**Hand-over after the visit to the pet brand**

The customer sells cat toys under its own name and has them made under contract. It wants a small remote-controlled car that trails a feather lure, for indoor cats whose owners are out or on the sofa. It drives by itself and turns away from walls, or follows the handset. 200,000 sets a year.

- **Car:** at most 85 long, 75 wide and 55 mm high without its lure and whatever carries that; 100 mm high with them. Car and handset together stay under 110 g.
- **Driving:** 1 m/s, and a slow mode at half that, on hard floors and thin mats. One hour on a charge. If tipped over, it should get back on its wheels.
- **Charging:** USB-C, under two hours. Cable plugs are up to 12.5 x 6.5 mm.
- **Lure:** the brand's feather tufts, 6 mm across the quills, up to 4 g with their holder. A cat tugs with 20 N. The owner changes the lure by hand.
- **Abuse:** a paw or thumb presses anywhere with 20 N. Wheels get held still, and nothing may overheat. Falls of 0.75 m onto tile. Hair winds round everything that turns, and must come off without tools.
- **Handset:** at most 130 x 50 x 18 mm, four directions and a centre key, 10 m range. It gets a soft tail, which the brand puts on all its cat toys' handsets. If it takes a button cell, the child-safety rule applies: the door opens only with a tool, and its fastener stays on it.

Price aim: 7 dollars ex works, packed.

The maker is a toy factory with plastics and rubber moulding, a tool room, painting, printing, board assembly and packing. Suppliers nearby turn, stamp, cold-head, sinter, die cast, bend wire, blow mould, weave, and cut foam and film. Motors, cells and electronics come from the local market.

---

**What the cat does to it**

Driving is the light case. Car and handset should come to about 105 g, of which the car is some 84 g, or 0.82 N. The cat sets the strength: 20 N on one wheel or on the nose, 20 N on the lure, a wheel held still, and a fall. Hair decides how the wheels come off.

**Two driven wheels and a runner**

One drive motor with a steered front wheel needs room to turn and gets stuck in corners. Two driven wheels turn the car on the spot, so each wheel gets its own motor. The wheels are 37.5 mm across and stand outside a capsule-shaped hull 74 long and 40 wide; over the wheels the car is 67 wide.

The nose slides on a fixed acetal runner, rounded like a wheel 12 mm across. A swivelling castor would turn more sweetly, but it needs a round opening of some 18 mm in the belly, and its pivot collects hair. A roller in a fixed fork winds up hair too, and could be cleared only with a screwdriver. On the runner nothing turns, and it needs a slot about 8 mm wide. It carries 10/45.3 = 0.22 N, and at an estimated friction of 0.25 it drags with 0.055 N, an eighth of what the wheels can pull.

**Fitting two motors between the wheels**

The motors are flat brushed cans of 8 x 10 x 15. End to end with their tags they take 2 x 16.6 = 33.2 mm, which already fills the 33.8 between the side plates. Two gear trains of 6.2 mm each would widen the car to about 79, over the limit of 75. So the motors lie crosswise, one above the other, ahead of the axle.

The price aim settles the rest of this layout. The left train is the right one turned half a turn about the car's length, so each gear, cover and shaft has one design for both sides. The shafts run in moulded acetal bores, with no ball bearings.

**Enough torque to start, too little to rear**

Three spur stages of module 0.3, 9:27, 9:27 and 10:33, give 3 x 3 x 3.3 = 29.7:1. At 16,000 rpm the wheel turns at 539 rpm, and 539/60 x π x 0.0375 = 1.06 m/s unloaded.

The motor stalls at 0.55 mN·m and 0.5 A. Through the train at an estimated 73 % that is 12 mN·m a wheel. The car's weight, acting about 12 mm ahead of the axle, holds the nose down with only 9 to 10 mN·m, so a full-torque start would lift it. The controller therefore ends each motor pulse at 0.167 A, which is 4 mN·m a wheel and 8 for both. At the treads that still gives 2 x 4/18.75 = 0.43 N, over half the car's weight. A held motor of 7.4 ohm then makes 0.167² x 7.4 = 0.2 W instead of 1.85 W, and is switched off after 2 s.

That limit is firmware. If it fails, a held motor can draw 3.7/8.6 = 0.43 A through its shunt of 1.2 ohm. So a comparator on each shunt latches that motor's supply off at 0.2 A, until the start button is pressed. Below this cut-off a held motor makes at most 0.2² x 7.4 = 0.3 W.

The last mesh carries 4/4.95 = 0.8 N on teeth 1.7 wide, which is light work for moulded plastic. But a paw that spins the wheel drives the train backwards, and 20 N at the tread could load this mesh with up to 20 x 18.75/4.95 = 76 N. How much of that the rotor's inertia calls up must be worked out before release; the wheel may need a slipping clutch. Nylon and acetal alternate along the train, so no gear runs on its own material.

**Wheels that hold, yet come off for hair**

A half shaft of hardened 420 stainless steel carries each wheel. With 20 N at the tread's crest, 6.5 mm outside the 2 mm seat's shoulder, the stress there is 20 x 6.5/0.785 = 166 MPa. Pushed aslant at the rim, some 20 mm from that shoulder, it is 20 x 20/0.785 = 510 MPa. Hardened, this steel yields at some 1,300 MPa, but the sharp shoulder and the knurl raise the stress locally, which these sums leave out. At 400,000 a year the stepped shaft is headed from wire, and its two seats are knurled.

An acetal stub with a hexagon and two snap prongs sits on the outer knurl. The wheel should pull off by hand at about 25 N, an estimate. A skirt on the hub runs round a fixed collar and slows the hair.

Tyres are silicone, compression moulded: they grip and take the first blow when the car lands on its treads. Six dogs on the ABS hub drive them.

**A tail that carries the lure and rights the car**

Ballast would be the plain way to right the car, but even 15 g takes the set to 120 g, over the limit. A springy tail does two jobs: it carries the feathers and props the car when it lies over. It is one TPU moulding with a ring at the top, 90 mm above the floor. Silicone of that thickness would just fold.

Its plug is slotted into two legs with beads that snap behind the socket. Tolerance and friction spread their hold from 15 to 60 N, so the loosest would give way to the cat's 20. Inside the hull a steel pin of 1.5 x 6 therefore goes through both legs and bears on the socket's rim. At 20 N it shears the TPU below it over about 9 mm², which is 2.2 MPa and far less than TPU bears. The feathers are glued into a nylon cap, whose hook clasps the ring; a pull shuts the hook further.

**Closing the hull round plug and button**

Both shells are moulded ABS, 1.5 mm thick, with 0.6 degrees of draft on posts and ribs. Four 1.7 x 20 screws go in from below. Behind each side opening a groove traps an ABS backing plate and the rim of a silicone panel, so the sides need no screws.

On the left, one silicone flap covers the USB-C socket and carries the start button. It peels open at the front and stays tied on by a strap under the panel. The panel's opening of 18.6 x 12.4 admits the 12.5 x 6.5 plug. Socket and switch hang under the main board, which brings the plug near the opening's middle.

**Cell, eyes and leads**

A 300 mAh pouch cell lies in the nose, where it helps to keep the runner down. It sits on foam tape in a fenced bed, and the main board holds it through a foam pad squeezed by 0.5 mm, which leaves room for swelling.

Two infrared emitters and a receiver look out through a dark polycarbonate visor. A black baffle keeps the emitters' light off the receiver. The leads of motors, cell and eyes have small plugs, and none crosses a moving joint.

**A flat handset**

An AAA cell under the keys would need 1.5 wall + 10.5 cell + 1 board + 6.4 switches and keys = 19.4 mm, over the 18 allowed. A CR2032 beside the keys keeps the handset at 16. The door's screw has a waist of 1.2 that turns in a hole of 1.4, which its 1.7 thread can't fall through. The soft tail earns its place: a quarter-wave aerial at 2.4 GHz is about 30 mm long, and most of it runs up inside.

**Order of assembly and service**

1. Press motors and pins into the gear case, add gears and shafts, screw on the covers and press on the stubs.
2. Screw the nose runner into the lower shell.
3. Slip the side plates, with flap and panels, over the shafts, and lower the whole drive into the shell.
4. Add cell, board and baffle, and plug in the leads, the cell last. Snap the tail into the upper shell, push in its pin, and close the hull.
5. Push on the wheels and hang on the feathers.

The owner removes wheels and lure. Four screws open the hull.

**Check against the brief**

The changes called for under speed, floors and 20 N press are still missing from the model that follows, and hold up its release.

- **Car size:** met. 74 x 67 x 45.5 mm against 85 x 75 x 55, and about 92 high with the tail and the hanging lure, against 100.
- **Mass:** 105 g expected, against 110; to be weighed.
- **Speed:** 1.06 m/s unloaded, of which the runner's drag takes about 4 %; with load, and in the slow mode, to be tested. With the cell down to 3.6 V, 1.06 x 0.96 x 3.6/3.7 = 0.99 m/s misses the aim, so a lower gear ratio has to be worked out.
- **Floors:** hard floors to be tested, with the runner's wear on them; mats over 1.5 mm missed: the belly clears the floor by only that much, and scrapes on their edge. The hull must sit higher, on larger wheels and a lower runner, since the gear case already lies close above the belly and can't sink further; the height limit with lure leaves 100 - 92 = 8 mm for it. But wheels only 2 mm larger in radius add about 5 g of silicone, and 105 + 5 = 110 g is no longer under the limit, so lighter tyres have to be worked out first. From rest, the runner also takes 0.22 x tan(48° + 14°) = 0.41 N to slide up a stiff edge of 2 mm, nearly all of the wheels' 0.43 N, so for higher edges its front must rise more gently. How much thin mats need is to be measured, and a higher hull tips more easily.
- **One hour:** to be tested. The cell allows 300 mA on average; both motors driving at their limit could take 333 mA, so it depends on how hard it is driven. The runner's drag alone takes about 43 mA. Radio and infrared come on top and must be added up; above 300 mA in all, the car must pause more or get a larger cell.
- **Charging:** 300 mAh at 300 mA is an hour plus the taper; to be tested. A plug of the largest size fits if its ends are rounded; square corners press about 0.3 mm into the soft panel.
- **Avoiding walls, righting, 10 m range:** to be tested.
- **Lure:** 6 mm quills met, in a bore of 6.2. Changing by hand, and a start with the full 4 g behind the axle, are to be tested. Hung 30 mm behind it, they take up to 0.039 x 30 = 1.2 mN·m of the 1 to 2 to spare before the nose lifts, so the controller must hold the starting current below 0.167 A.
- **20 N tug:** the tail is pinned in, with 2.2 MPa in its plug and 20/7.07 = 2.8 in its 3 mm stem, where such TPU bears some 30. Only the lure comes off by hand. Hook and glue are to be tested.
- **20 N press:** not shown for the half shafts, as 510 MPa in the worst direction leaves out the notches: the shoulder needs a radius, and its fatigue must be worked out. The last mesh is open too; the other pieces to be tested.
- **Held wheel:** 0.2 W a motor under the firmware's limit, and at most 0.3 W below the second cut-off, which works without firmware; both to be tested.
- **Clearing hair:** to be tested on the wheels, which pull off by hand. At the nose nothing turns. Whether the runner's screw holds against a cat's pull is to be tested.
- **Falls:** to be tested.
- **Handset:** met at 115 x 41 x 16 mm, against 130 x 50 x 18. Door and captive screw follow the rule; to be tested.
- **Price:** not costed. Shared gear parts, moulded bearings and screwless sides serve it.

design.py (build123d, millimetres) builds the pieces and their assembly, and ends with product, the parts list, where each made piece names the folder of its shop programs. Its other words: bodies: what moves as one, the first standing still; joins: how the copies of a body hold; joints: a tree, each at 0 in the pose drawn; after: joints that move first; holds_by: the pair that keeps a setting, or hand, or load; couples: gears, screws, belts and cables; followers: pushed along until they touch; rolls: how it runs on the floor; cables: drawn only; order: each copy with the way it comes from, and how far; show: about six seconds of the product at work; slack: loose by nature, but captive; along: threaded on before the wire is fixed; beside: lies by the product; limbs: a latch, tab or flap that bends as part of its piece; yearly: how many are made in a year; spec: the ratings, loads, sizes and flows of such a product; turn: leaves its place by turning; drives: what moves each axis; tools: tool points with their payload. Part 1 of 2:

FILE: design.py
import functools
import math

from build123d import *


# Body: a capsule with flat sides. The shells have their origin in the parting plane, over the drive axle.
BODY_R, BODY_Z = 22, 23.5
REAR_X, NOSE_X = 2, 32  # centres of the round ends
CROWN_R, SIDE_Y, WALL = 27, 20, 1.5
OPENING_R, GROOVE_R, RIM_Y = 12.6, 13.3, 15.7  # side opening, and the groove behind it
LIP_W, LIP_H, LIP_Y = 0.75, 1.2, 14  # the seam between the shells
LEAD_IN = 0.3  # on groove and lip
DRAFT = 0.6
SLOPE = math.tan(math.radians(DRAFT))

# Visor, measured along the crest from the top of the nose
VISOR_FROM, VISOR_TO, VISOR_HALF, VISOR_CORNER, VISOR_T = -4.7, 33, 13.3, 4.5, 1.2
LEDGE_DEPTH, LEDGE_W, WINDOW_X = 2.4, 2.2, 44.5
STUDS = [(x, y, z) for x, z in ((31, 17.4), (41.5, 14.2)) for y in (-8, 8)]
STUD_D, STUD_HEAD_D, STUD_HEAD_H = 1.6, 2.6, 0.7
LAMP_AT = (25, 13)

# Thread-forming screws 1.7 and their bosses
SCREW_D, PILOT_D, CLEAR_D, HEAD_D, HEAD_H, HEAD_ROOM, BOSS_D = 1.7, 1.35, 1.95, 3.2, 1.4, 3.7, 3.7
FRONT_POSTS = [(23, y) for y in (-8, 8)]
REAR_POSTS = [(-11.6, y) for y in (-7.5, 7.5)]
SEAT_Z, ROOF_BOSS_D, ROOF_SKIN, POST_MOUTH = -11.2, 3.4, 1.2, 1.8

# Sides and wheels. These pieces have z outward, measured from the car's middle plane.
PLATE_IN, PLATE_OUT, PLATE_R = 16.9, 18.1, 13.2
COLLAR_D, COLLAR_BORE, COLLAR_END = 8.4, 6.1, 21
LUGS, LUG_D = [(16, y) for y in (-7, 7)], 2.4
RIB_ANGLE, RIB_PITCH, RIB_GAP, RIB_DEPTH = 60, 1.6, 0.55, 0.3
LAND_X, LAND_L, LAND_H = 30, 20, 6.6
FLAP_X, FLAP_L, FLAP_H, FLAP_PROUD, SIGN_R = 32.6, 18.4, 12.2, 0.3, 2
STRAP_W, STRAP_T, STRAP_EYE = 8, 1, 13  # the flap's tether lies under the panel, with its eye round the collar
ANCHORS, ANCHOR_D, FLAP_ROOT = [(21.3, y) for y in (-2.2, 2.2)], 1.6, 25
LATCHES, LATCH_D = [(37.6, y) for y in (-4, 4)], 2  # barbed pegs keep the free end shut
FLAP_WEB, HOLLOW_TO, PUSHER_D, PUSH_GAP = 0.8, 30.9, 3, 0.1  # the flap is a diaphragm round its button
WHEEL_R, WHEEL_OUT, FLUTES, DISC_D = 18.75, 33.5, 24, 14
AXLE_DROP = BODY_Z - WHEEL_R
# z, radius, depth of the flutes, their sweep in degrees
TYRE_ROWS = [(21, 16.4, 0, 34), (21.5, 17.25, 0, 33), (22.5, 18.2, 0, 32), (24.3, WHEEL_R, 0, 30), (26.2, 18.3, 0.4, 22), (27.9, 17.15, 0.55, 14),
             (29.6, 15.25, 0.6, 7), (31, 12.9, 0.55, 2), (32.2, 10.1, 0.15, 0), (33.1, 7.3, 0, 0)]
BRIM_D, BRIM_IN, BRIM_OUT = 27.5, 21.3, 22.6
COLUMN_D, COLUMN_END, SKIRT_D, DISC_IN = 7.4, 29.4, 9.6, 32.1
DOGS, DOG_R, DOG_END, DOG_GAP = 6, 12, 27.4, 2
STUB_D, STUB_AF, STUB_PLAY, STUB_IN, STUB_SLOT, BARB = 5.6, 4, 0.06, 17.8, 1.8, 0.35

# Drive: 9:27, 9:27 and 10:33 of module 0.3. The left train is the right one turned over about X
MODULE, SHIFT, BACKLASH = 0.3, 0.45, 0.06
PINION_TEETH, WHEEL_TEETH, LAST_PINION_TEETH, OUTPUT_TEETH = 9, 27, 10, 33
STAGE, LAST_STAGE = MODULE * (PINION_TEETH + WHEEL_TEETH) / 2, MODULE * (LAST_PINION_TEETH + OUTPUT_TEETH) / 2
STAGE_RATIO, LAST_RATIO = WHEEL_TEETH / PINION_TEETH, OUTPUT_TEETH / LAST_PINION_TEETH
MOTOR_AT, FIRST_ANGLE = Vector(13.6, 4.7), 193.5
FIRST_AT = MOTOR_AT + Vector(STAGE, 0).rotate(Axis.Z, FIRST_ANGLE)
SPREAD = math.degrees(math.acos((FIRST_AT.length**2 + LAST_STAGE**2 - STAGE**2) / (2 * FIRST_AT.length * LAST_STAGE)))
SECOND_AT = (FIRST_AT.normalized() * LAST_STAGE).rotate(Axis.Z, SPREAD)
CAN_D, CAN_FLATS, CAN_L, CAN_NOSE_D, CAN_BOSS, SPINDLE_D, TAG_AT, TAG_L = 10, 8, 15, 4, 0.8, 1, (3, 1.3), 1.6
MOTOR_Z, FLOOR_Z, COVER_IN, COVER_OUT, CASE_WALL = 4.2, 7, 13.2, 14.4, 1.15
LAYERS, FACE = (7.2, 9.15, 11.25), 1.7
CASE_CORNERS, CASE_CORNER_R = [(20, 10.2), (7, 11.15), (0, 11.15), (-6.9, 5.8)], 3.5
CASE_SCREWS = [(-7.4, 0), (19, 0)]
PIN_D, PIN_L, PIN_Z, PIN_PRESS = 1, 10, 4.8, 0.03
SHAFT_D, JOURNAL_D, SPIGOT_D, SHAFT_FROM, SHAFT_TO = 2, 3, 1.8, 4.4, 23.2  # knurled seats, the wheel's bearing between them, and the inner bearing
RUN, SHAFT_RUN, PRESS, LIGHT_PRESS = 0.05, 0.1, 0.06, 0.01  # on the diameter; the bores of the train come off ground core pins, to 0.02
CRUSH, CRUSH_D, END_PLAY = 0.03, 1, 0.08  # ribs that grip each motor's can, and the case's play between the backing plates
CRADLE_Y, SPINDLE_FLAT = 4, 0.35

# Nose runner: it slides, so that no hair winds round it
RUNNER_X, RUNNER_D, RUNNER_W, CHEEK_R = 45.3, 12, 5, 3.3
RUNNER_Z = RUNNER_D / 2 - BODY_Z
CHEEK_IN, CHEEK_OUT, RUNNER_FROM, RUNNER_TOP = 2, 3.85, 32.8, -12.6
WELL_FROM, WELL_ROOF, WELL_STEP, WELL_WALL = 38.7, -11, -18, 1.2
RUNNER_SCREW_X, RUNNER_SEAT = 35.8, -19.4

# Tail and feather
FOOT_ANGLE, FOOT_DEPTH, TAIL_LEAN, TAIL_L = 44, 0.95, 19, 43.6
FOOT_WAY = Vector(0, 0, 1).rotate(Axis.Y, -FOOT_ANGLE)
FOOT_AT = Vector(REAR_X, 0, 0) + FOOT_WAY * (BODY_R - FOOT_DEPTH)
TAIL_WAY = Vector(0, 0, 1).rotate(Axis.Y, -TAIL_LEAN)
RING_R, CORD_D, STEM_D = 9.35, 2.5, (4, 3)
TAIL_ROOT = 7  # above its flare the stem bends
PLUG_L, PLUG_W, PLUG_DEPTH, PLUG_PLAY = 5, 3.4, 5.6, 0.05  # the socket, and the plug's play a side
BEAD, BEAD_RAMP, BEAD_LAND, BEAD_L, BEAD_TIP = 0.4, 0.3, 0.3, 3.2, 0.3
PLUG_SLOT, PLUG_SLOT_FROM, PLUG_SLOT_TO = 1.2, 3, 7.8
TAIL_PIN_D, TAIL_PIN_L = 1.5, 6  # locks the plug under its socket
TAIL_PIN_Z = -PLUG_DEPTH - TAIL_PIN_D / 2 - 0.1
CAP_D, CAP_FROM, CAP_TO, CAP_BORE, CAP_DEPTH = 9.2, 8, 20.3, 6.2, 10.5
HOOK_R, HOOK_W, HOOK_BACK, HOOK_LEG, HOOK_TIP, HOOK_END = 2.2, 3, 2, 1.3, 0.8, 4.9
KEEPER_X, KEEPER_T, KEEPER_END, HOOK_GAP = 3.3, 1, 3.9, 0.6
FEATHER_DROOP, PLUMES = 45, 6
DOWN = [(5.5, 6), (8, 12), (9.3, 19), (8.3, 24), (5.5, 28), (2, 29.5)]  # radius of the dense middle, and distance from the cap
# radius and distance of the roots, lean, length and number in each plume
BARB_ROWS = [(2.6, 1.5, 42, 10, 2), (3.6, 3.8, 40, 13, 3), (4.7, 6.3, 38, 14, 3), (5.8, 9, 36, 15, 4), (6.9, 12, 33, 15, 4), (7.5, 15, 29, 16, 5),
             (8, 18, 25, 16, 5), (7.7, 21.3, 20, 16, 5), (6.6, 24, 15, 15, 5), (4.8, 26.3, 10, 14, 3), (2.5, 27.8, 5, 13, 2)]

# Cell and boards
CELL_X, CELL_Z, TAPE_T, SHIELD_T = 35.45, -9.3, 0.5, 0.2
CELL_SIZE, CELL_HEAD = (20.5, 24, 7), (18, 3, 4.5)  # pouch cell 702025 at its largest, 27 long with the protection board folded on its right end
BED_RIBS, RIB_T, FENCE_TOP, CELL_PLAY = [28.2 + 3.8 * k for k in range(5)], 0.9, -3.5, 0.15
PAD_AT, PAD_SIZE = (37, 1), (6, 12, 4)  # foam, squeezed by 0.5, and by 1.2 when the cell has swollen by a tenth
BOARD_T, BOARD_TOP = 1, 2.4
BOARD_UNDER = BOARD_TOP - BOARD_T
BOARD_CORNERS = [(20.6, -10.6), (24.4, -10.6), (24.4, -15.1), (43.8, -15.1), (48.4, -11), (50.1, -7), (50.1, 7), (48.4, 11), (45.8, 14), (42.3, 16.7), (23.3, 16.7), (23.3, 10.6), (20.6, 10.6)]
BOARD_SCREWS, BOARD_HOLE = [(47.8, y) for y in (-7, 7)], 2
# Socket and switch hang under the board, so that a USB-C plug of 12.5 x 6.5 lies in the middle of the flap's opening.
PORT_X, PORT_Y, PORT_SIZE, PORT_MOUTH = 35, 17.9, (8.94, 6.8, 3.16), (8.34, 2.56)  # USB-C receptacle
PORT_Z = BOARD_UNDER - PORT_SIZE[2] / 2
SWITCH_X, SWITCH_Y, SWITCH_TIP, STROKE = 27.1, 15.2, 2, 0.2
PUSH_Z = BOARD_UNDER - 0.6
CELL_SOCKET_AT, CELL_SOCKET_SIZE = (28.2, -11.8), (4.5, 4.2, 1.55)  # Molex Pico-EZmate, 1.2 pitch
SOCKETS = {"left": (28.6, -5.8), "right": (28.6, 0.4), "eye": (35.2, -10.5)}  # JST SH, 1.0 pitch
SOCKET_W, SOCKET_H, PLUG_TOP = 2.9, 4.25, 6.3
BAFFLE_X, BAFFLE_L, BAFFLE_W, BAFFLE_H, BAFFLE_WALL = 41, 4.2, 22.4, 8, 1.2
TUNNEL_W, RECEIVER_W, FIN_Y, FIN_T, FIN_END = 2.7, 8, 4.7, 1, 9.4
EYE_W, EYE_H, EYE_Z, EYE_PITCH, EYE_SCREW_Y = 21.6, 7.4, BAFFLE_H / 2, 8.75, 5.7
EYE_LEADS = [(x + way * 0.75, -2) for x in (-EYE_PITCH, EYE_PITCH) for way in (-1, 1)]
AERIAL_AT, HANDSET_AERIAL_AT = (36.6, -6.35), (21, -12.2)

# Remote: x towards the stalk, z = 0 at its back
REMOTE_L, REMOTE_W, REMOTE_T, REMOTE_EDGE, REMOTE_ALL = 70, 41, 15.5, 6.2, 115
KEYS_X, SEAM_Z = (REMOTE_L - REMOTE_W) / 2, REMOTE_T / 2
PAD_D, KEY_D, KEY_TOP, KEY_GAP, KEY_PITCH = 28, 14.5, 16, 0.2, 10.8
RING_LIFT, RING_SINK = 0.45, 0.3  # at a full stroke the ring's far flange rises 0.28, and its skirt sinks 0.15 towards the centre key
RING_FLANGE = REMOTE_T - WALL - RING_LIFT
KEY_FLANGE, KEY_ROCK = RING_FLANGE - RING_SINK, round(math.degrees(STROKE / KEY_PITCH), 2)
KEY_PLACES = [(0, 0), (KEY_PITCH, 0), (0, KEY_PITCH), (-KEY_PITCH, 0), (0, -KEY_PITCH)]
STALK_D, STALK_Y = 4.6, -11
NECK_D, NECK_X, NECK_L, STALK_BORE, AERIAL_END = 3.5, 27.6, 1.2, 1.75, 48
HANDSET_TOP, HANDSET_R, TACT_H = 9.6, 18, 2.5
REMOTE_SCREWS, REMOTE_SEAT, REMOTE_LIP = [(2.5, y) for y in (-13.8, 13.8)], 5.3, 0.7
DOOR_D, DOOR_SCREW_X, EAR_D, EAR_H, TAB_W, SILL_D = 22, 0.3, 5.8, 2.6, 5, 20.6
DOOR_SCREW_L, WAIST_D, WAIST_L, CAPTIVE_D = 6, 1.2, 1.5, 1.4  # the screw's waist turns in a hole that its thread can't fall through
COIN_D, COIN_T, COIN_Z, HOLDER_SIZE = 20, 3.2, 3.5, (16, 28.4, 5.5)  # CR2032

UP = (Align.CENTER, Align.CENTER, Align.MIN)


def flat(z):
    return Plane.XY.offset(z)


def post(x, y, tip, root, d):
    """A round boss or core pin, d across at its tip and drafted towards its root."""
    h = abs(root - tip)
    return Solid.make_cone(d / 2, d / 2 + h * SLOPE, h, Plane((x, y, tip), z_dir=(0, 0, root - tip)))


def rod(x, y, z0, z1, d):
    return Solid.make_cylinder(d / 2, abs(z1 - z0), Plane((x, y, min(z0, z1))))


def pilot(x, y, mouth, floor):
    """The cored hole for a thread-forming screw."""
    return post(x, y, floor, mouth, PILOT_D - 2 * SLOPE * abs(floor - mouth))


def rib(x0, x1, y0, y1, tip, root):
    """A rib or pocket of that size at its tip, drafted towards its root."""
    ends = [(tip, 0), (root, abs(root - tip) * SLOPE)]
    return Solid.make_loft([Wire.make_polygon([(x0 - e, y0 - e, z), (x1 + e, y0 - e, z), (x1 + e, y1 + e, z), (x0 - e, y1 + e, z)]) for z, e in ends], True)


def crown(y, inset=0):
    """How far the skin stands from the body's core line at y."""
    return BODY_R - CROWN_R + math.sqrt((CROWN_R - inset) ** 2 - y * y)


def carried_round(section):
    """The upper half of a body: the section is carried along the roof and down both round ends."""
    rear, front = section.moved(Pos(REAR_X, 0, 0)), section.moved(Pos(NOSE_X, 0, 0))
    with BuildPart() as half:
        extrude(rear, NOSE_X - REAR_X, dir=(1, 0, 0))
        revolve(front, Axis((NOSE_X, 0, 0), (0, 1, 0)), 90)
        revolve(rear, Axis((REAR_X, 0, 0), (0, -1, 0)), 90)
    return half.part


@functools.cache
def capsule(inset, side=1):
    """All that lies deeper than inset under the skin of the upper (1) or lower (-1) shell."""
    edge = crown(SIDE_Y, inset)
    with BuildSketch(Plane.YZ) as section:
        with BuildLine():
            ThreePointArc((-SIDE_Y, edge), (0, BODY_R - inset), (SIDE_Y, edge))
            Polyline((SIDE_Y, edge), (SIDE_Y, 0), (-SIDE_Y, 0), (-SIDE_Y, edge))
        make_face()
    return carried_round(section.sketch.face()).rotate(Axis.X, 90 - 90 * side)


@functools.cache
def shell_wall(side):
    """A shell's wall, with the groove for backing plate and panel behind each side opening."""
    outer, inner = SIDE_Y - 0.06, RIM_Y - 0.3
    rim = [(outer, crown(outer)), (SIDE_Y, OPENING_R), (PLATE_OUT + 0.62 + LEAD_IN, OPENING_R), (PLATE_OUT + 0.59, OPENING_R + LEAD_IN), (PLATE_OUT + 0.55, GROOVE_R),
           (PLATE_IN - 0.03, GROOVE_R), (PLATE_IN - 0.07, OPENING_R + LEAD_IN), (PLATE_IN - 0.1 - LEAD_IN, OPENING_R), (RIM_Y, OPENING_R), (inner, crown(inner, WALL))]
    with BuildSketch(Plane.YZ) as section:
        with BuildLine():
            Polyline(rim)
            Polyline([(-y, r) for y, r in rim])
            for (y, r), inset in ((rim[0], 0), (rim[-1], WALL)):
                ThreePointArc((-y, r), (0, BODY_R - inset), (y, r))
        make_face()
    return carried_round(section.sketch.face()).rotate(Axis.X, 90 - 90 * side)


def seam_bands(outer, inner, half_width):
    """Strips of the parting plane at nose and rear, between two depths under the skin."""
    with BuildSketch() as bands:
        for x, way in ((NOSE_X, 1), (REAR_X, -1)):
            with BuildLine():
                ends = [[(x + way * crown(y, d), y) for y in (-half_width, 0, half_width)] for d in (outer, inner)]
                for arc in ends:
                    ThreePointArc(arc)
                for k in (0, 2):
                    Line(ends[0][k], ends[1][k])
            make_face()
    return bands.sketch


def seam_lip():
    """The upper shell's lip at nose and rear, with its lead-in."""
    full, tip = (seam_bands(WALL - width, WALL, LIP_Y).faces().sort_by(Axis.X) for width in (LIP_W, LIP_W - LEAD_IN))
    return [Solid.make_loft([Pos(0, 0, z) * face.outer_wire() for face, z in ((a, 0), (a, 1.5 * LEAD_IN - LIP_H), (b, -LIP_H))], True) for a, b in zip(full, tip)]


@functools.cache
def visor_cone(inset):
    """The visor's outline, made smaller by inset and drawn out from the centre of the nose."""
    centre, middle = Vector(NOSE_X, 0, 0), (VISOR_FROM + VISOR_TO) / 2
    way = Vector(0, 0, 1).rotate(Axis.Y, math.degrees(middle / BODY_R))
    with BuildSketch() as unrolled:
        RectangleRounded(VISOR_TO - VISOR_FROM - 2 * inset, 2 * (VISOR_HALF - inset), VISOR_CORNER - inset)
    rays = []
    for k in range(56):
        p = unrolled.wire().position_at(k / 56)
        s = middle + p.X * (1 - (p.Y / 70) ** 2)
        ray = Vector(min(s, 0), p.Y, crown(p.Y)).rotate(Axis.Y, math.degrees(max(s, 0) / BODY_R))
        rays.append(ray / ray.dot(way))
    return Solid.make_loft([Wire([Edge.make_spline([centre + r * far for r in rays], periodic=True)]) for far in (9, 25)], True)


def oval(length, width, z, x=0, y=0, turn=0):
    with BuildSketch(flat(z)) as sketch:
        with Locations((x, y)):
            SlotOverall(length, width, rotation=turn)
    return sketch.sketch.face()


def tail_slot(extra, top, bottom):
    """The tail's plug or its socket, about the middle of the foot."""
    return Solid.extrude_taper(oval(PLUG_L + 2 * extra, PLUG_W + 2 * extra, bottom, turn=90), (0, 0, top - bottom), -DRAFT)


@functools.cache
def case_outline(inset=0):
    with BuildSketch() as outline:
        Polygon(*CASE_CORNERS, *[(x, -y) for x, y in CASE_CORNERS[::-1]], align=None)
        fillet(outline.vertices(), CASE_CORNER_R)
        if inset:
            offset(amount=-inset)
    return outline.sketch.face()


def case_room():
    """The gear case as the shells' cradles hold it."""
    return Solid.extrude((Pos(0, 10, -AXLE_DROP) * Rot(90, 0, 0)) * case_outline(), (0, -20, 0))


FOOT_PLANE = Plane(FOOT_AT, x_dir=(0, 1, 0), z_dir=FOOT_WAY)


def make_upper_shell():
    """The screw bosses are cored right up to the roof, and stand in a moat, so that the gloss doesn't sink over them."""
    with BuildPart() as inside:
        for x, y in FRONT_POSTS + REAR_POSTS:
            add(post(x, y, BOARD_TOP, BODY_R, ROOF_BOSS_D))
        for y in (-CRADLE_Y, CRADLE_Y):
            add(rib(0, 9, y - 0.45, y + 0.45, 4, BODY_R).cut(case_room()))
        add(Pos(FOOT_AT) * tail_slot(1.1, 8, -PLUG_DEPTH))
        add(Solid.make_cylinder(9, WALL, FOOT_PLANE.offset(-WALL)))
        add(capsule(0.5), mode=Mode.INTERSECT)
    with BuildPart() as shell:
        add(shell_wall(1))
        for x, y in FRONT_POSTS + REAR_POSTS:
            add(post(x, y, BODY_R, 0, ROOF_BOSS_D + 2.2).intersect(capsule(ROOF_SKIN)).solids(), mode=Mode.SUBTRACT)
        add(inside.part)
        add(visor_ledge())
        for x, y, z in STUDS:
            add(post(x, y, z, z + 3.6, BOSS_D).intersect(capsule(WALL + 0.3)).solids())
        add(visor_cone(0).cut(capsule(VISOR_T)), mode=Mode.SUBTRACT)
        add(visor_cone(LEDGE_W).split(Plane.YZ.offset(WINDOW_X), Keep.TOP), mode=Mode.SUBTRACT)  # the infrared window
        for x, y, z in STUDS:
            add(rod(x, y, z, BODY_R, STUD_D + 0.15), mode=Mode.SUBTRACT)
        add(Solid.make_cylinder(9, 3, FOOT_PLANE), mode=Mode.SUBTRACT)
        add(Pos(FOOT_AT) * tail_slot(0, 8, -PLUG_DEPTH), mode=Mode.SUBTRACT)
        for x, y in FRONT_POSTS + REAR_POSTS:
            add(post(x, y, BOARD_TOP + POST_MOUTH, BOARD_TOP, SCREW_D + 0.05), mode=Mode.SUBTRACT)
            add(post(x, y, BODY_R, BOARD_TOP, PILOT_D - 0.3).intersect(capsule(WALL)).solids(), mode=Mode.SUBTRACT)
        add(post(*LAMP_AT, BODY_R, 12, 3.4).intersect(capsule(0.95)).solids(), mode=Mode.SUBTRACT)  # thin wall for the lamp
        add(seam_lip())
    return shell.part


def visor_ledge():
    with BuildPart() as ledge:
        add(visor_cone(-1))
        add(capsule(0.5), mode=Mode.INTERSECT)
        add(capsule(LEDGE_DEPTH), mode=Mode.SUBTRACT)
    return ledge.part


def runner_well(extra):
    """The pocket for the runner, or with extra the wall round it."""
    half, lean = CHEEK_OUT + 0.05 + extra, SLOPE * 14
    with BuildSketch(Plane.YZ.offset(RUNNER_FROM - 1 - extra)) as arch:
        Polygon((-half - lean, WELL_ROOF - 14), (half + lean, WELL_ROOF - 14), (half, WELL_ROOF + extra), (-half, WELL_ROOF + extra), align=None)
        fillet(arch.vertices().group_by(Axis.Y)[-1], 1.5 + extra)
    with BuildPart() as well:
        extrude(arch.sketch, 24, dir=(1, 0, 0))
        add(rib(RUNNER_FROM - 5, WELL_FROM - extra, -9, 9, WELL_STEP + extra, 0), mode=Mode.SUBTRACT)
        add(rib(RUNNER_FROM - 5, RUNNER_FROM - 0.2 - extra, -9, 9, -BODY_R - 4, 0), mode=Mode.SUBTRACT)
    return well.part


def lower_pockets():
    """What is sunk into the lower shell from outside."""
    with BuildPart() as pockets:
        add(runner_well(0))
        for way in (-1, 1):  # ribs that bear on the runner's cheeks
            y0, y1 = sorted((way * (CHEEK_IN + 0.1), way * (CHEEK_OUT + 1)))
            add(rib(RUNNER_X - 0.6, RUNNER_X + 0.6, y0, y1, RUNNER_TOP, WELL_ROOF + 1), mode=Mode.SUBTRACT)
        add(pilot(RUNNER_SCREW_X, 0, WELL_STEP, WELL_STEP + 4.6))
        for x, y in FRONT_POSTS + REAR_POSTS:
            add(post(x, y, SEAT_Z, -BODY_R, HEAD_ROOM))
    return pockets.part


def cell_bay():
    """A bed of ribs with a fence on all four sides. The right fence stays under the cell's protection board."""
    x, y = (size / 2 + CELL_PLAY for size in CELL_SIZE[:2])
    bed = [rib(at - RIB_T / 2, at + RIB_T / 2, -y - 0.4, y + 0.4, CELL_Z - TAPE_T, -BODY_R) for at in BED_RIBS]
    first, last = BED_RIBS[0] - 1, BED_RIBS[-1] + 1
    return [*bed, rib(CELL_X - x - RIB_T, CELL_X - x, FRONT_POSTS[0][1], FRONT_POSTS[1][1], FENCE_TOP, -BODY_R),
            rib(CELL_X + x, CELL_X + x + RIB_T, BOARD_SCREWS[0][1], BOARD_SCREWS[1][1], FENCE_TOP, -BODY_R),
            rib(first, last, y, y + RIB_T, FENCE_TOP, -BODY_R), rib(first, last, -y - RIB_T, -y, CELL_Z + CELL_SIZE[2] - CELL_HEAD[2] - 0.3, -BODY_R)]


def make_lower_shell():
    with BuildPart() as inside:
        for places, top in ((FRONT_POSTS, BOARD_UNDER), (REAR_POSTS, BOARD_TOP)):
            for x, y in places:
                add(post(x, y, top, SEAT_Z, BOSS_D))
                add(post(x, y, SEAT_Z + 1.2, -BODY_R, HEAD_ROOM + 1.9))
        for x, y in BOARD_SCREWS:
            add(post(x, y, BOARD_UNDER, -BODY_R, BOSS_D))
        for y in (-CRADLE_Y, CRADLE_Y):
            add(rib(-6, 19, y - 0.45, y + 0.45, -10.5, -BODY_R).cut(case_room()))
        add(cell_bay())
        add(runner_well(WELL_WALL))
        add(post(RUNNER_SCREW_X, 0, WELL_STEP + 5.6, WELL_STEP, BOSS_D))
        add(capsule(0.5, -1).fuse(capsule(0.5)), mode=Mode.INTERSECT)
    with BuildPart() as shell:
        add(shell_wall(-1))
        add(inside.part)
        add(lower_pockets(), mode=Mode.SUBTRACT)
        for x, y in FRONT_POSTS + REAR_POSTS:
            add(post(x, y, SEAT_Z, BOARD_TOP, CLEAR_D - 0.1), mode=Mode.SUBTRACT)
        for x, y in BOARD_SCREWS:
            add(pilot(x, y, BOARD_UNDER, BOARD_UNDER - 6.6), mode=Mode.SUBTRACT)
        extrude(seam_bands(WALL - LIP_W - 0.05, WALL + 0.5, LIP_Y + 0.2), LIP_H + 0.1, dir=(0, 0, -1), mode=Mode.SUBTRACT)
    return shell.part


def visor_with_studs(tail_d, tail_h):
    with BuildPart() as visor:
        add(visor_cone(0.05))
        add(capsule(0), mode=Mode.INTERSECT)
        add(capsule(VISOR_T), mode=Mode.SUBTRACT)
        for x, y, z in STUDS:
            add(rod(x, y, z, BODY_R, STUD_D).intersect(capsule(0.5)).solids())
            add(rod(x, y, z - tail_h, z, tail_d))
    return visor.part


def make_visor():
    return visor_with_studs(STUD_HEAD_D, STUD_HEAD_H)


def side_oval(r, z):
    return oval(NOSE_X - REAR_X + 2 * r, 2 * r, z, (NOSE_X + REAR_X) / 2)


def barbed_peg(x, y, d):
    """A silicone peg that is pushed through a backing plate and spreads behind it."""
    return rod(x, y, PLATE_IN, PLATE_OUT, d).fuse(Solid.make_cone(d / 2 - 0.2, d / 2 + BARB, 1.1, Plane((x, y, PLATE_IN - 1.1))))


def side_panel(hand, smooth):
    """A ribbed panel for the right (1) or left (-1) side; the ribs stop short of the smooth field."""
    with BuildSketch(flat(SIDE_Y)) as grooves:
        with Locations(Location(((NOSE_X + REAR_X) / 2, 0), hand * RIB_ANGLE)):
            with GridLocations(0, RIB_PITCH, 1, 33):
                Rectangle(70, RIB_GAP)
        add(side_oval(OPENING_R - 0.75, 0), mode=Mode.INTERSECT)
        add(smooth, mode=Mode.SUBTRACT)
        with Locations((0, -hand * AXLE_DROP)):
            Circle(COLLAR_D / 2 + 1, mode=Mode.SUBTRACT)
    with BuildPart() as panel:
        extrude(side_oval(OPENING_R - 0.03, PLATE_OUT), SIDE_Y - PLATE_OUT)
        extrude(side_oval(PLATE_R, PLATE_OUT), 0.55)  # the rim that the shells trap
        extrude([f for f in grooves.sketch.faces() if f.area > 0.5], RIB_DEPTH, dir=(0, 0, -1), mode=Mode.SUBTRACT)
        add(rod(0, -hand * AXLE_DROP, PLATE_OUT, SIDE_Y, COLLAR_D), mode=Mode.SUBTRACT)
        for x, y in LUGS:
            add(barbed_peg(x, y, LUG_D))
    return panel.part


def make_right_panel():
    return side_panel(1, oval(LAND_L, LAND_H, 0, LAND_X))


def flap_strap(extra):
    """The flap's tether, or with extra its bed in the panel."""
    with BuildSketch(flat(PLATE_OUT)) as outline:
        with Locations((FLAP_ROOT / 2, 0)):
            Rectangle(FLAP_ROOT, STRAP_W + 2 * extra)
        with Locations((0, AXLE_DROP)):
            Circle(STRAP_EYE / 2 + extra)
            Circle(COLLAR_D / 2 - extra, mode=Mode.SUBTRACT)
    with BuildPart() as strap:
        extrude(outline.sketch, STRAP_T)
    return strap.part


def make_left_panel():
    with BuildPart() as panel:
        add(side_panel(-1, oval(FLAP_L + 1.6, FLAP_H + 1.6, 0, FLAP_X)))
        extrude(oval(FLAP_L + 0.2, FLAP_H + 0.2, PLATE_OUT, FLAP_X), SIDE_Y - PLATE_OUT, mode=Mode.SUBTRACT)
        add(flap_strap(0.1), mode=Mode.SUBTRACT)
        add(rod(FLAP_X + FLAP_L / 2 - 2.8, 0, SIDE_Y - 1, SIDE_Y, 7), mode=Mode.SUBTRACT)  # nail notch
    return panel.part


def backing_plate(hand):
    with BuildPart() as plate:
        extrude(side_oval(PLATE_R, PLATE_IN), PLATE_OUT - PLATE_IN)
        add(rod(0, -hand * AXLE_DROP, PLATE_OUT, COLLAR_END, COLLAR_D))
        add(post(0, -hand * AXLE_DROP, PLATE_IN, COLLAR_END, COLLAR_BORE), mode=Mode.SUBTRACT)
        chamfer(plate.faces().sort_by(Axis.Z)[-1].outer_wire().edges(), 0.3)
        for x, y in LUGS:
            add(rod(x, y, PLATE_IN, PLATE_OUT, LUG_D), mode=Mode.SUBTRACT)
    return plate.part


def make_right_plate():
    return backing_plate(1)


def make_left_plate():
    with BuildPart() as plate:
        add(backing_plate(-1))
        extrude(oval(PORT_SIZE[0] + 0.3, PORT_SIZE[2] + 0.3, PLATE_IN, PORT_X, -PORT_Z), PLATE_OUT - PLATE_IN, mode=Mode.SUBTRACT)
        add(rod(SWITCH_X, 0, PLATE_IN, PLATE_OUT, PUSHER_D + 0.6), mode=Mode.SUBTRACT)
        for places, d in ((ANCHORS, ANCHOR_D), (LATCHES, LATCH_D)):
            for x, y in places:
                add(rod(x, y, PLATE_IN, PLATE_OUT, d), mode=Mode.SUBTRACT)
    return plate.part


def flap_hollow():
    with BuildPart() as hollow:
        extrude(oval(FLAP_L - 2 * FLAP_WEB, FLAP_H - 2 * FLAP_WEB, PLATE_OUT, FLAP_X), SIDE_Y + FLAP_PROUD - FLAP_WEB - PLATE_OUT)
        split(bisect_by=Plane.YZ.offset(HOLLOW_TO), keep=Keep.BOTTOM)
    return hollow.part


def make_button_flap():
    """It folds open at its rear end. Sign, pusher and switch lie in one line."""
    top = SIDE_Y + FLAP_PROUD
    with BuildPart() as flap:
        extrude(oval(FLAP_L, FLAP_H, PLATE_OUT, FLAP_X), top - PLATE_OUT)
        fillet(flap.edges().group_by(Axis.Z)[-1], 0.5)
        add(flap_strap(0))
        add(flap_hollow(), mode=Mode.SUBTRACT)
        add(rod(SWITCH_X, 0, SWITCH_Y + SWITCH_TIP + PUSH_GAP, top - 0.5, PUSHER_D))
        for places, d in ((ANCHORS, ANCHOR_D), (LATCHES, LATCH_D)):
            for x, y in places:
                add(barbed_peg(x, y, d))
        extrude(oval(PORT_MOUTH[0] - 0.5, PORT_MOUTH[1] + 0.25, PORT_Y - 0.7, PORT_X, -PORT_Z), 1.2)  # the bung is squeezed in the socket's mouth
        with BuildSketch(flat(top)):  # sunk signs tell the finger the button from the socket
            with Locations((SWITCH_X, 0)):  # as near the middle as the socket lets the switch stand
                Circle(SIGN_R)
                Circle(SIGN_R - 0.45, mode=Mode.SUBTRACT)
                with Locations((0, -1.5)):
                    Rectangle(1.5, 1.6, mode=Mode.SUBTRACT)
                    Rectangle(0.45, 2)
            with Locations((FLAP_X + 3.6, 0)):
                Polygon((0.5, 2), (-0.9, -0.3), (0, -0.3), (-0.5, -2), (0.9, 0.3), (0, 0.3), align=None)
        extrude(amount=-0.15, mode=Mode.SUBTRACT)
    return flap.part


def dog_sectors(inner_r, z):
    with BuildSketch(flat(z)) as sectors:
        Circle(DOG_R)
        Circle(inner_r, mode=Mode.SUBTRACT)
        with PolarLocations(DOG_R - 3, DOGS):
            Rectangle(8, DOG_GAP, mode=Mode.SUBTRACT)
    return sectors.sketch


@functools.cache
def tyre_skin():
    rings = []
    for z, r, depth, sweep in TYRE_ROWS:
        points = [Vector(r - depth * (0, 0.35, 1, 0.35)[k % 4], 0, z).rotate(Axis.Z, k * 90 / FLUTES - sweep) for k in range(4 * FLUTES)]
        rings.append(Wire([Edge.make_spline(points, periodic=True, parameters=list(range(4 * FLUTES + 1)))]))
    return Solid.make_loft(rings)


def tyre_hollow():
    with BuildPart() as hollow:
        add(rod(0, 0, SIDE_Y, BRIM_OUT, BRIM_D))
        add(rod(0, 0, SIDE_Y, DISC_IN, SKIRT_D))
        extrude(dog_sectors(SKIRT_D / 2 + 2.2, BRIM_OUT), DOG_END + 0.4 - BRIM_OUT)
    return hollow.part


def make_right_tyre():
    with BuildPart() as tyre:
        add(tyre_skin())
        add(tyre_hollow(), mode=Mode.SUBTRACT)
        add(rod(0, 0, DISC_IN, WHEEL_OUT, DISC_D), mode=Mode.SUBTRACT)
    return tyre.part


def make_left_tyre():
    return mirror(make_right_tyre(), Plane.XZ)


def hexagon(across, z):
    with BuildSketch(flat(z)) as sketch:
        RegularPolygon(across / 2, 6, major_radius=False, rotation=30)
    return sketch.sketch


def make_hub():
    with BuildPart() as hub:
        add(rod(0, 0, BRIM_IN, BRIM_OUT, BRIM_D))
        add(rod(0, 0, SIDE_Y + 0.4, BRIM_IN, COLLAR_D + 2.8))  # skirt against hair
        add(rod(0, 0, SIDE_Y + 0.4, BRIM_IN, COLLAR_D + 0.7), mode=Mode.SUBTRACT)
        add([rod(0, 0, COLUMN_END - 3, COLUMN_END, COLUMN_D), post(0, 0, COLUMN_END - 3, BRIM_OUT, COLUMN_D + 0.1)])
        chamfer(hub.edges().group_by(Axis.Z)[-1], 0.3)
        extrude(dog_sectors(DOG_R - 1.3, BRIM_OUT), DOG_END - BRIM_OUT, taper=DRAFT)
        extrude(hexagon(STUB_AF + STUB_PLAY, BRIM_IN), COLUMN_END - BRIM_IN, taper=DRAFT, mode=Mode.SUBTRACT)
        add(Solid.make_cone(2.4, 1.9, 0.5, flat(BRIM_IN)), mode=Mode.SUBTRACT)
    return hub.part


def make_hub_cap():
    bore, mouth = (COLUMN_D + 0.15) / 2, COLUMN_END - 3
    with BuildPart() as cap:
        with BuildSketch(Plane.XZ):
            with BuildLine():
                rim = (DISC_D / 2, WHEEL_OUT - 0.45)
                TangentArc((0, WHEEL_OUT), rim, tangent=(1, 0))
                Polyline(rim, (DISC_D / 2, DISC_IN), (SKIRT_D / 2, DISC_IN), (SKIRT_D / 2 - 0.08, mouth), (bore + 0.25, mouth), (bore, mouth + 0.3),
                         (bore, COLUMN_END), (bore - 0.6, COLUMN_END), (bore - 0.65, DISC_IN), (0, DISC_IN), (0, WHEEL_OUT))
            make_face()
        revolve(axis=Axis.Z)
    return cap.part


def make_wheel_stub():
    """Two prongs hold the wheel. It comes off by hand so that hair can be cleared: their ramps of 55 degrees let go at about 25 N."""
    flank, tip = STUB_AF / 2 - 0.1, DISC_IN - 0.5
    with BuildPart() as stub:
        add(rod(0, 0, STUB_IN, BRIM_IN, STUB_D))
        extrude(hexagon(STUB_AF, BRIM_IN), tip - BRIM_IN, taper=DRAFT)
        with BuildSketch(Plane.XZ):
            barb = [(flank, COLUMN_END), (flank + BARB + 0.1, COLUMN_END + 0.3), (flank + BARB + 0.1, COLUMN_END + 0.7), (flank - 0.1, tip - 0.4)]
            Polygon(*barb, *[(-x, z) for x, z in barb[::-1]], align=None)
        extrude(amount=1, both=True)
        chamfer(stub.edges().group_by(Axis.Z)[-1], 0.3)
        with BuildSketch(Plane.XZ):
            with Locations((0, SHAFT_TO + 0.9 + 5)):
                SlotOverall(10, STUB_SLOT, rotation=90)
        extrude(amount=3, both=True, mode=Mode.SUBTRACT)
        add(shaft_seat(STUB_IN, SHAFT_TO + 0.2), mode=Mode.SUBTRACT)
    return stub.part


def shaft_seat(mouth, end, d=SHAFT_D - PRESS):
    """A bore on the axis with its lead-in."""
    lead = Solid.make_cone(d / 2 + 0.25, d / 2, 0.3, Plane((0, 0, mouth), z_dir=(0, 0, end - mouth)))
    return rod(0, 0, mouth, end, d).fuse(lead)


def teeth(count, shift, z):
    """An involute spur wheel of 20 degrees, with a tooth on +X. Pinions have their tips cut back."""
    pitch, angle = MODULE * count / 2, math.radians(20)
    base, root, tip = pitch * math.cos(angle), pitch + MODULE * (shift - 1.25), pitch + MODULE * (shift + (0.85 if shift > 0 else 1))
    thick = MODULE * (math.pi / 2 + 2 * shift * math.tan(angle)) - BACKLASH / 2

    def flank(r, side, k):
        roll = math.acos(min(base / r, 1))
        half = thick / (2 * pitch) + math.tan(angle) - angle - math.tan(roll) + roll
        turn = side * half + k * math.tau / count
        return r * math.cos(turn), r * math.sin(turn), z

    low = max(base, root)
    edges = []
    for k in range(count):
        for side in (-1, 1):
            edges.append(Edge.make_three_point_arc(*(flank(r, side, k) for r in (low, (low + tip) / 2, tip))))
            if low > root:
                edges.append(Edge.make_line(flank(root, side, k), flank(low, side, k)))
        edges += [Edge.make_line(flank(tip, -1, k), flank(tip, 1, k)), Edge.make_line(flank(root, 1, k), flank(root, -1, k + 1))]
    return Face(Wire(edges))


def spindle_flat(z):
    return Solid.make_box(1, 2, 3, Plane((SPINDLE_FLAT, -1, z)))


def make_motor_pinion():
    with BuildPart() as pinion:
        extrude(teeth(PINION_TEETH, SHIFT, LAYERS[0]), FACE + 0.1, dir=(0, 0, 1))
        add(shaft_seat(LAYERS[0], LAYERS[0] + FACE + 0.1, SPINDLE_D - LIGHT_PRESS).cut(spindle_flat(LAYERS[0] + 0.3)), mode=Mode.SUBTRACT)
    return pinion.part


def compound_gear(layer, pinion_teeth):
    z, top = LAYERS[layer], LAYERS[layer + 1] + FACE + 0.1
    with BuildPart() as gear:
        extrude(teeth(WHEEL_TEETH, -SHIFT, z), FACE, dir=(0, 0, 1))
        extrude(teeth(pinion_teeth, SHIFT, z + FACE), top - z - FACE, dir=(0, 0, 1))
        add(shaft_seat(z, top, PIN_D + RUN), mode=Mode.SUBTRACT)
    return gear.part


def make_first_gear():
    return compound_gear(0, PINION_TEETH)


def make_second_gear():
    return compound_gear(1, LAST_PINION_TEETH)


def make_output_gear():
    with BuildPart() as gear:
        extrude(teeth(OUTPUT_TEETH, -SHIFT, LAYERS[2]), FACE, dir=(0, 0, 1))
        add(post(0, 0, FLOOR_Z + 0.1, LAYERS[2], 3.8))
        add(shaft_seat(LAYERS[2] + FACE, FLOOR_Z), mode=Mode.SUBTRACT)
    return gear.part


def pin(d, start, end, edge):
    with BuildPart() as part:
        add(rod(0, 0, start, end, d))
        chamfer(part.edges().filter_by(GeomType.CIRCLE), edge)
    return part.part


def shaft_profile():
    """Radius and z. The output gear comes on from the inner end and the stub from the outer, each over its own knurl only and up to the journal's shoulder."""
    spigot, seat, journal, gear_end = SPIGOT_D / 2, SHAFT_D / 2, JOURNAL_D / 2, LAYERS[2] + FACE
    return [(0, SHAFT_FROM), (spigot - 0.25, SHAFT_FROM), (spigot, SHAFT_FROM + 0.25), (spigot, FLOOR_Z + 0.1), (seat, FLOOR_Z + 0.4), (seat, gear_end), (journal, gear_end),
            (journal, STUB_IN - 0.15), (journal - 0.15, STUB_IN), (seat, STUB_IN), (seat, SHAFT_TO - 0.25), (seat - 0.25, SHAFT_TO), (0, SHAFT_TO)]


def make_half_shaft():
    with BuildPart() as shaft:
        with BuildSketch(Plane.XZ):
            Polygon(*shaft_profile(), align=None)
        revolve(axis=Axis.Z)
    return shaft.part


def can_outline(extra, z):
    with BuildSketch(flat(z)) as can:
        Circle(CAN_D / 2 + extra)
        Rectangle(2 * CAN_D, CAN_FLATS + 2 * extra, mode=Mode.INTERSECT)
    return can.sketch


def crush_ribs():
    """Six ribs grip a motor's can over its length, so that its pinion can't rock out of mesh."""
    out, top = CRUSH_D / 2 - CRUSH, FLOOR_Z - 1.2
    places = [(way * (CAN_D / 2 + out), 0) for way in (-1, 1)] + [(x, way * (CAN_FLATS / 2 + out)) for x in (-1.8, 1.8) for way in (-1, 1)]
    return [post(x, y, top, -MOTOR_Z, CRUSH_D).fuse(Solid.make_cone(CRUSH_D / 2, 0.1, 1, Plane((x, y, top)))) for x, y in places]


def case_hollow():
    """One side's gear chamber, with the motor's pocket and the lightening pocket that open into it."""
    with BuildSketch(flat(-MOTOR_Z)) as behind:
        add(case_outline(CASE_WALL + 0.2))
        with Locations((MOTOR_AT.X - CAN_D / 2 - 1.3, -0.7)):
            Rectangle(20, 20, align=Align.MAX, mode=Mode.INTERSECT)
        Circle(2.4, mode=Mode.SUBTRACT)
    with BuildPart() as hollow:
        extrude(Pos(0, 0, FLOOR_Z) * case_outline(CASE_WALL), COVER_IN - FLOOR_Z, taper=-DRAFT)
        for x, y in CASE_SCREWS:
            add(post(x, y, COVER_IN, FLOOR_Z, BOSS_D - 0.3), mode=Mode.SUBTRACT)
        with BuildPart(mode=Mode.SUBTRACT):  # a boss carries the second gear, scalloped to clear the first
            add(rod(SECOND_AT.X, SECOND_AT.Y, FLOOR_Z, LAYERS[1] - 0.1, 3.4))
            add(rod(FIRST_AT.X, FIRST_AT.Y, FLOOR_Z, LAYERS[1], MODULE * (WHEEL_TEETH + 2)), mode=Mode.SUBTRACT)
        extrude(behind.sketch, MOTOR_Z + FLOOR_Z, taper=-DRAFT)
        extrude(Pos(MOTOR_AT.X, -MOTOR_AT.Y) * can_outline(0.1, -MOTOR_Z), MOTOR_Z + FLOOR_Z, taper=-DRAFT)
        add([Pos(MOTOR_AT.X, -MOTOR_AT.Y) * one for one in crush_ribs()], mode=Mode.SUBTRACT)
        add(rod(MOTOR_AT.X, MOTOR_AT.Y, MOTOR_Z, FLOOR_Z, CAN_NOSE_D - LIGHT_PRESS))
        add(shaft_seat(FLOOR_Z, SHAFT_FROM - 0.2, SPIGOT_D + SHAFT_RUN))
        add(post(0, 0, 0.7, SHAFT_FROM, 1.4))
        for at, mouth in ((FIRST_AT, FLOOR_Z), (SECOND_AT, LAYERS[1] - 0.1)):
            add(Pos(at) * shaft_seat(mouth, PIN_Z, PIN_D - PIN_PRESS))
        for x, y in CASE_SCREWS:
            add(pilot(x, y, COVER_IN, COVER_IN - 5))
        with Locations((CASE_CORNERS[0][0] - 0.5, -MOTOR_AT.Y, COVER_IN - 2.8)):  # way out for the leads
            Box(3, 4, 2.8, align=UP)
    return hollow.part


def make_gear_case():
    hollow = case_hollow()
    with BuildPart() as case:
        extrude(case_outline(), COVER_IN, both=True, taper=DRAFT)
        for x, y in CASE_SCREWS:
            add([post(x, y, way * COVER_IN, 0, BOSS_D - 0.3) for way in (-1, 1)])
        add([hollow, hollow.rotate(Axis.X, 180)], mode=Mode.SUBTRACT)
    return case.part


def make_gear_cover():
    with BuildSketch(flat(COVER_IN)) as spigot:
        add(case_outline(CASE_WALL - 0.03))
        add(case_outline(CASE_WALL + 0.9), mode=Mode.SUBTRACT)
        Circle(7.2, mode=Mode.SUBTRACT)
        with Locations((CASE_CORNERS[0][0], -2)):
            Rectangle(7, 11, mode=Mode.SUBTRACT)
    with BuildPart() as cover:
        with BuildSketch(flat(COVER_IN)):
            add(case_outline(COVER_IN * SLOPE))
            with Locations(CASE_SCREWS):
                Circle(BOSS_D / 2)
        extrude(amount=COVER_OUT - COVER_IN)
        extrude(spigot.sketch, -0.9)
        add(post(0, 0, STUB_IN - 0.2, COVER_OUT, COLLAR_BORE - 0.15))
        chamfer(cover.edges().group_by(Axis.Z)[-1], 0.3)
        for x, y in ((4.2, 0.4), (0.4, 4.2)):  # fins keep the case in the middle between the backing plates
            add(rib(-x, x, -y, y, PLATE_IN - END_PLAY, COVER_OUT))
        add(post(MOTOR_AT.X, MOTOR_AT.Y, LAYERS[0] + FACE + 0.45, COVER_IN, 2.1))  # keeps the pinion on its flat
        add(rod(FIRST_AT.X, FIRST_AT.Y, LAYERS[1] + FACE + 0.25, COVER_IN, 2.9))
        add(rod(MOTOR_AT.X, -MOTOR_AT.Y, CAN_L - MOTOR_Z + CAN_BOSS, COVER_IN, 2.6))  # holds the other side's motor
        for at, mouth in ((FIRST_AT, LAYERS[1] + FACE + 0.25), (SECOND_AT, COVER_IN)):
            add(rod(at.X, at.Y, COVER_OUT, PIN_Z + PIN_L + 1, 2.9))
            add(Pos(at) * shaft_seat(mouth, PIN_Z + PIN_L + 0.1, PIN_D + 0.03), mode=Mode.SUBTRACT)
        add(shaft_seat(COVER_IN, STUB_IN, JOURNAL_D + SHAFT_RUN), mode=Mode.SUBTRACT)
        add(post(0, 0, STUB_IN - 3, COVER_IN, JOURNAL_D + 0.3), mode=Mode.SUBTRACT)
        for x, y in CASE_SCREWS:
            add(rod(x, y, COVER_IN, COVER_OUT, CLEAR_D), mode=Mode.SUBTRACT)
    return cover.part


def make_motor():
    with BuildPart() as motor:
        extrude(can_outline(0, -CAN_L), CAN_L)
        chamfer(motor.edges().group_by(Axis.Z)[-1], 0.3)
        add(rod(0, 0, -CAN_L - CAN_BOSS, CAN_BOSS, CAN_NOSE_D))
        chamfer(motor.edges().group_by(Axis.Z)[-1], 0.2)
        with Locations([(TAG_AT[0], way * TAG_AT[1], -CAN_L - TAG_L) for way in (-1, 1)]):
            Box(0.3, 1.2, TAG_L, align=UP)
        add(rod(0, 0, -CAN_L, CAN_BOSS, SPINDLE_D + 0.04), mode=Mode.SUBTRACT)
    return motor.part


def make_motor_rotor():
    return pin(SPINDLE_D, 0.1 - CAN_L, LAYERS[0] + FACE + 0.1 - MOTOR_Z, 0.1).cut(spindle_flat(LAYERS[0] + 0.3 - MOTOR_Z))


def make_nose_runner():
    """A round keel between two cheeks, cored from above."""
    front = RUNNER_X + CHEEK_R
    with BuildSketch(Plane.XZ.offset(CHEEK_IN)) as side:
        with BuildLine():
            heel = Vector(RUNNER_X, RUNNER_Z) + Vector(0, -CHEEK_R).rotate(Axis.Z, 4)
            ThreePointArc(heel, Vector(RUNNER_X, RUNNER_Z) + Vector(CHEEK_R, 0).rotate(Axis.Z, -45), (front, RUNNER_Z))
            Polyline((front, RUNNER_Z), (front + 0.15, RUNNER_TOP), (WELL_FROM + 0.15, RUNNER_TOP), (WELL_FROM + 0.05, WELL_STEP), (WELL_FROM - 1.5, WELL_STEP), (WELL_FROM - 1.5, heel.Y - 0.3), heel)
        make_face()
    with BuildPart() as cheek:
        extrude(side.sketch, CHEEK_OUT - CHEEK_IN)
        face = cheek.faces().sort_by(Axis.Y)[0]
        fillet([e for e in face.edges() if e.center().X > WELL_FROM + 1 and e.center().Z < RUNNER_TOP - 1], 1.2)
    with BuildPart() as bridge:
        with Locations(((RUNNER_FROM + WELL_FROM + 0.05) / 2, 0, -BODY_R)):
            Box(WELL_FROM + 0.05 - RUNNER_FROM, 2 * CHEEK_OUT, BODY_R + WELL_STEP, align=UP)
        with Locations((WELL_FROM + 1.5, 0, -BODY_R)):  # closes the gap behind the keel
            Box(4, 2 * CHEEK_IN + 0.2, BODY_R + WELL_STEP, align=UP)
        add(capsule(0, -1), mode=Mode.INTERSECT)
    with BuildPart() as keel:
        Cylinder(RUNNER_D / 2, RUNNER_W)
        fillet(keel.edges().filter_by(GeomType.CIRCLE), 2)
    with BuildPart() as runner:
        add([cheek.part, cheek.part.mirror(Plane.XZ), bridge.part, Pos(RUNNER_X, 0, RUNNER_Z) * Rot(90, 0, 0) * keel.part])
        add(rib(RUNNER_FROM - 0.03, 52, 0.12 - CHEEK_OUT, CHEEK_OUT - 0.12, -BODY_Z - 1, RUNNER_TOP), mode=Mode.INTERSECT)
        add(rib(RUNNER_X - 2, RUNNER_X + 2, -1.2, 1.2, RUNNER_Z - 3.8, RUNNER_TOP), mode=Mode.SUBTRACT)
        add(rod(RUNNER_SCREW_X, 0, -BODY_R, RUNNER_SEAT, HEAD_ROOM), mode=Mode.SUBTRACT)
        add(rod(RUNNER_SCREW_X, 0, RUNNER_SEAT, WELL_STEP, CLEAR_D), mode=Mode.SUBTRACT)
    return runner.part

def tail_plane(along, lean=TAIL_LEAN):
    return Plane(TAIL_WAY * along, x_dir=(0, 1, 0), z_dir=Vector(0, 0, 1).rotate(Axis.Y, -lean))


def make_tail():
    """A slot parts the plug into two legs, which spring in to let their beads pass the socket. A pin through both legs then locks it, and only the lure comes off by hand."""
    foot, crotch = Plane((0, 0, 0), x_dir=(0, 1, 0), z_dir=FOOT_WAY), TAIL_L - RING_R
    flare = [(foot.offset(0.45), 6.9, 6.25), (tail_plane(1.3, 42), 4.9, 4.6), (tail_plane(2.3, 36), 3.3, 3.2), (tail_plane(3.8, 27), 2.4, 2.35), (tail_plane(6.5), STEM_D[0] / 2, STEM_D[0] / 2 - 0.01)]
    stem = [flare[-1], (tail_plane(crotch - 5), STEM_D[1] / 2, STEM_D[1] / 2 - 0.01)]
    fork = [stem[-1], (tail_plane(crotch - 2.8), 1.75, 1.35), (tail_plane(crotch - 1.3), 2.7, 1.15), (tail_plane(crotch + 0.3), 4.6, 0.7)]
    with BuildPart() as tail:
        for rows in ([(foot, 6.9, 6.25), flare[0]], flare, stem, fork):
            add(Solid.make_loft([Wire([Edge.make_ellipse(a, b, plane)]) for plane, a, b in rows]))
        add(Solid.make_torus(RING_R, CORD_D / 2, Plane(TAIL_WAY * TAIL_L, x_dir=TAIL_WAY, z_dir=TAIL_WAY.rotate(Axis.Y, 90))))
        add(tail_slot(-PLUG_PLAY, 3, -PLUG_DEPTH).split(foot.offset(0.2), Keep.BOTTOM))
        # A bead on each leg: a steep ramp, a land and a lead-in
        bead = [(-PLUG_PLAY, -PLUG_PLAY, 0), (-PLUG_PLAY, BEAD, BEAD_RAMP), (-PLUG_PLAY, BEAD, BEAD_RAMP + BEAD_LAND), (-BEAD_TIP, -BEAD_TIP, BEAD_L)]
        add(Solid.make_loft([oval(PLUG_L + 2 * ends, PLUG_W + 2 * sides, -PLUG_DEPTH - z, turn=90).outer_wire() for ends, sides, z in bead], True))
        with BuildSketch(Plane.XZ):
            with Locations((0, -(PLUG_SLOT_FROM + PLUG_SLOT_TO) / 2)):
                SlotOverall(PLUG_SLOT_TO - PLUG_SLOT_FROM, PLUG_SLOT, rotation=90)
        extrude(amount=PLUG_L, both=True, mode=Mode.SUBTRACT)
        add(Solid.make_cylinder((TAIL_PIN_D - PRESS) / 2, TAIL_PIN_L, Plane((-TAIL_PIN_L / 2, 0, TAIL_PIN_Z), z_dir=(1, 0, 0))), mode=Mode.SUBTRACT)
    return tail.part


def make_feather_cap():
    """Origin on the tail's cord, z towards the feathers. The hook's thin leg springs in to let the cord pass, and ends behind a keeper, against which a pull shuts it."""
    crest, root, tip = HOOK_R - CORD_D / 2 - 0.1, CAP_FROM + 0.6, KEEPER_X - HOOK_GAP
    back, leg, keeper = -HOOK_R - HOOK_BACK, HOOK_R + HOOK_LEG, KEEPER_X + KEEPER_T
    with BuildPart() as cap:
        add(rod(0, 0, CAP_FROM, CAP_TO, CAP_D))
        fillet(cap.edges().group_by(Axis.Z)[0], 0.5)
        with BuildSketch(Plane.XZ) as hook:
            with BuildLine():
                ThreePointArc((back, crest), ((back + leg) / 2, crest - (leg - back) / 2), (leg, crest))
                for foot, end in ((leg, tip), (HOOK_R, tip - HOOK_TIP)):
                    TangentArc((foot, crest), (end, HOOK_END), tangent=(0, 1))
                Line((tip, HOOK_END), (tip - HOOK_TIP, HOOK_END))
                ThreePointArc((HOOK_R, crest), (0, crest - HOOK_R), (-HOOK_R, crest))
                Polyline((-HOOK_R, crest), (-HOOK_R, CAP_FROM - 1), (1 - HOOK_R, CAP_FROM), (1 - HOOK_R, root), (back, root), (back, crest))
            make_face()
            Polygon((KEEPER_X, root), (KEEPER_X, HOOK_END), (KEEPER_X + 0.3, KEEPER_END), (keeper, KEEPER_END), (keeper, root), align=None)
        with BuildPart() as loop:
            extrude(hook.sketch, HOOK_W / 2, both=True)
            fillet([e for f in loop.faces().filter_by(Axis.Y) for e in f.edges()], 0.25)
        add(post(0, 0, CAP_TO - CAP_DEPTH, CAP_TO, CAP_BORE), mode=Mode.SUBTRACT)
    return cap.part


def make_plume():
    """A sixth of the tuft: quills in the cap, and barbs that fan out from them in rows."""
    span, r = 360 / PLUMES, CAP_BORE / 2 - 0.03
    with BuildSketch(Plane.XZ) as quills:
        Polygon((0, CAP_TO - CAP_DEPTH), (r, CAP_TO - CAP_DEPTH), (r, CAP_TO + 0.5), *[(x, CAP_TO + z) for x, z in DOWN], (0, CAP_TO + DOWN[-1][1]), align=None)
    barbs = []
    for row, (x, z, lean, length, count) in enumerate(BARB_ROWS):
        for k in range(count):
            vary = (0.618 * (k + 3 * row)) % 1
            way = Vector(0, 0, 1).rotate(Axis.Y, lean + 7 * (vary - 0.5))
            root = Vector(x, 0, CAP_TO + z + 0.5 * vary)
            barb = Solid.make_cone(0.5, 0.1, length * (1 - 0.25 * vary), Plane(root, z_dir=way))
            barbs.append(barb.rotate(Axis.Z, span * (k + 0.5) / count))
    with BuildPart() as plume:
        revolve(quills.sketch, Axis.Z, span)
        add(barbs)
    return plume.part


def make_cell():
    with BuildPart() as cell:
        Box(*CELL_SIZE, align=UP)
        fillet(cell.edges(), 1)
        with Locations((0, 1 - CELL_SIZE[1] / 2, CELL_SIZE[2])):
            Box(CELL_HEAD[0], CELL_HEAD[1] + 1, CELL_HEAD[2], align=(Align.CENTER, Align.MAX, Align.MAX))
    return cell.part


def patch(length, width, thickness):
    with BuildPart() as part:
        with BuildSketch():
            RectangleRounded(length, width, 2)
        extrude(amount=thickness)
    return part.part


def make_cell_tape():
    return patch(CELL_SIZE[0] - 1.5, CELL_SIZE[1] - 1, TAPE_T)


def make_cell_shield():
    """A self-adhesive film keeps the main board's solder joints and the USB socket off the pouch."""
    return patch(CELL_SIZE[0] - 0.5, CELL_SIZE[1] + CELL_HEAD[1], SHIELD_T)


def make_cell_pad():
    """The main board holds the cell down in its bay through this pad."""
    return patch(*PAD_SIZE)


def make_main_board():
    with BuildPart() as board:
        with BuildSketch() as outline:
            Polygon(*BOARD_CORNERS, align=None)
            fillet(outline.vertices(), 1)
            with Locations(FRONT_POSTS + BOARD_SCREWS):
                Circle(BOARD_HOLE / 2, mode=Mode.SUBTRACT)
        extrude(amount=BOARD_T)
    return board.part


def make_infrared_board():
    with BuildPart() as board:
        with BuildSketch():
            RectangleRounded(EYE_W, EYE_H, 1)
            with Locations([(way * EYE_SCREW_Y, 0) for way in (-1, 1)]):
                Circle(BOARD_HOLE / 2, mode=Mode.SUBTRACT)
        extrude(amount=BOARD_T)
    return board.part
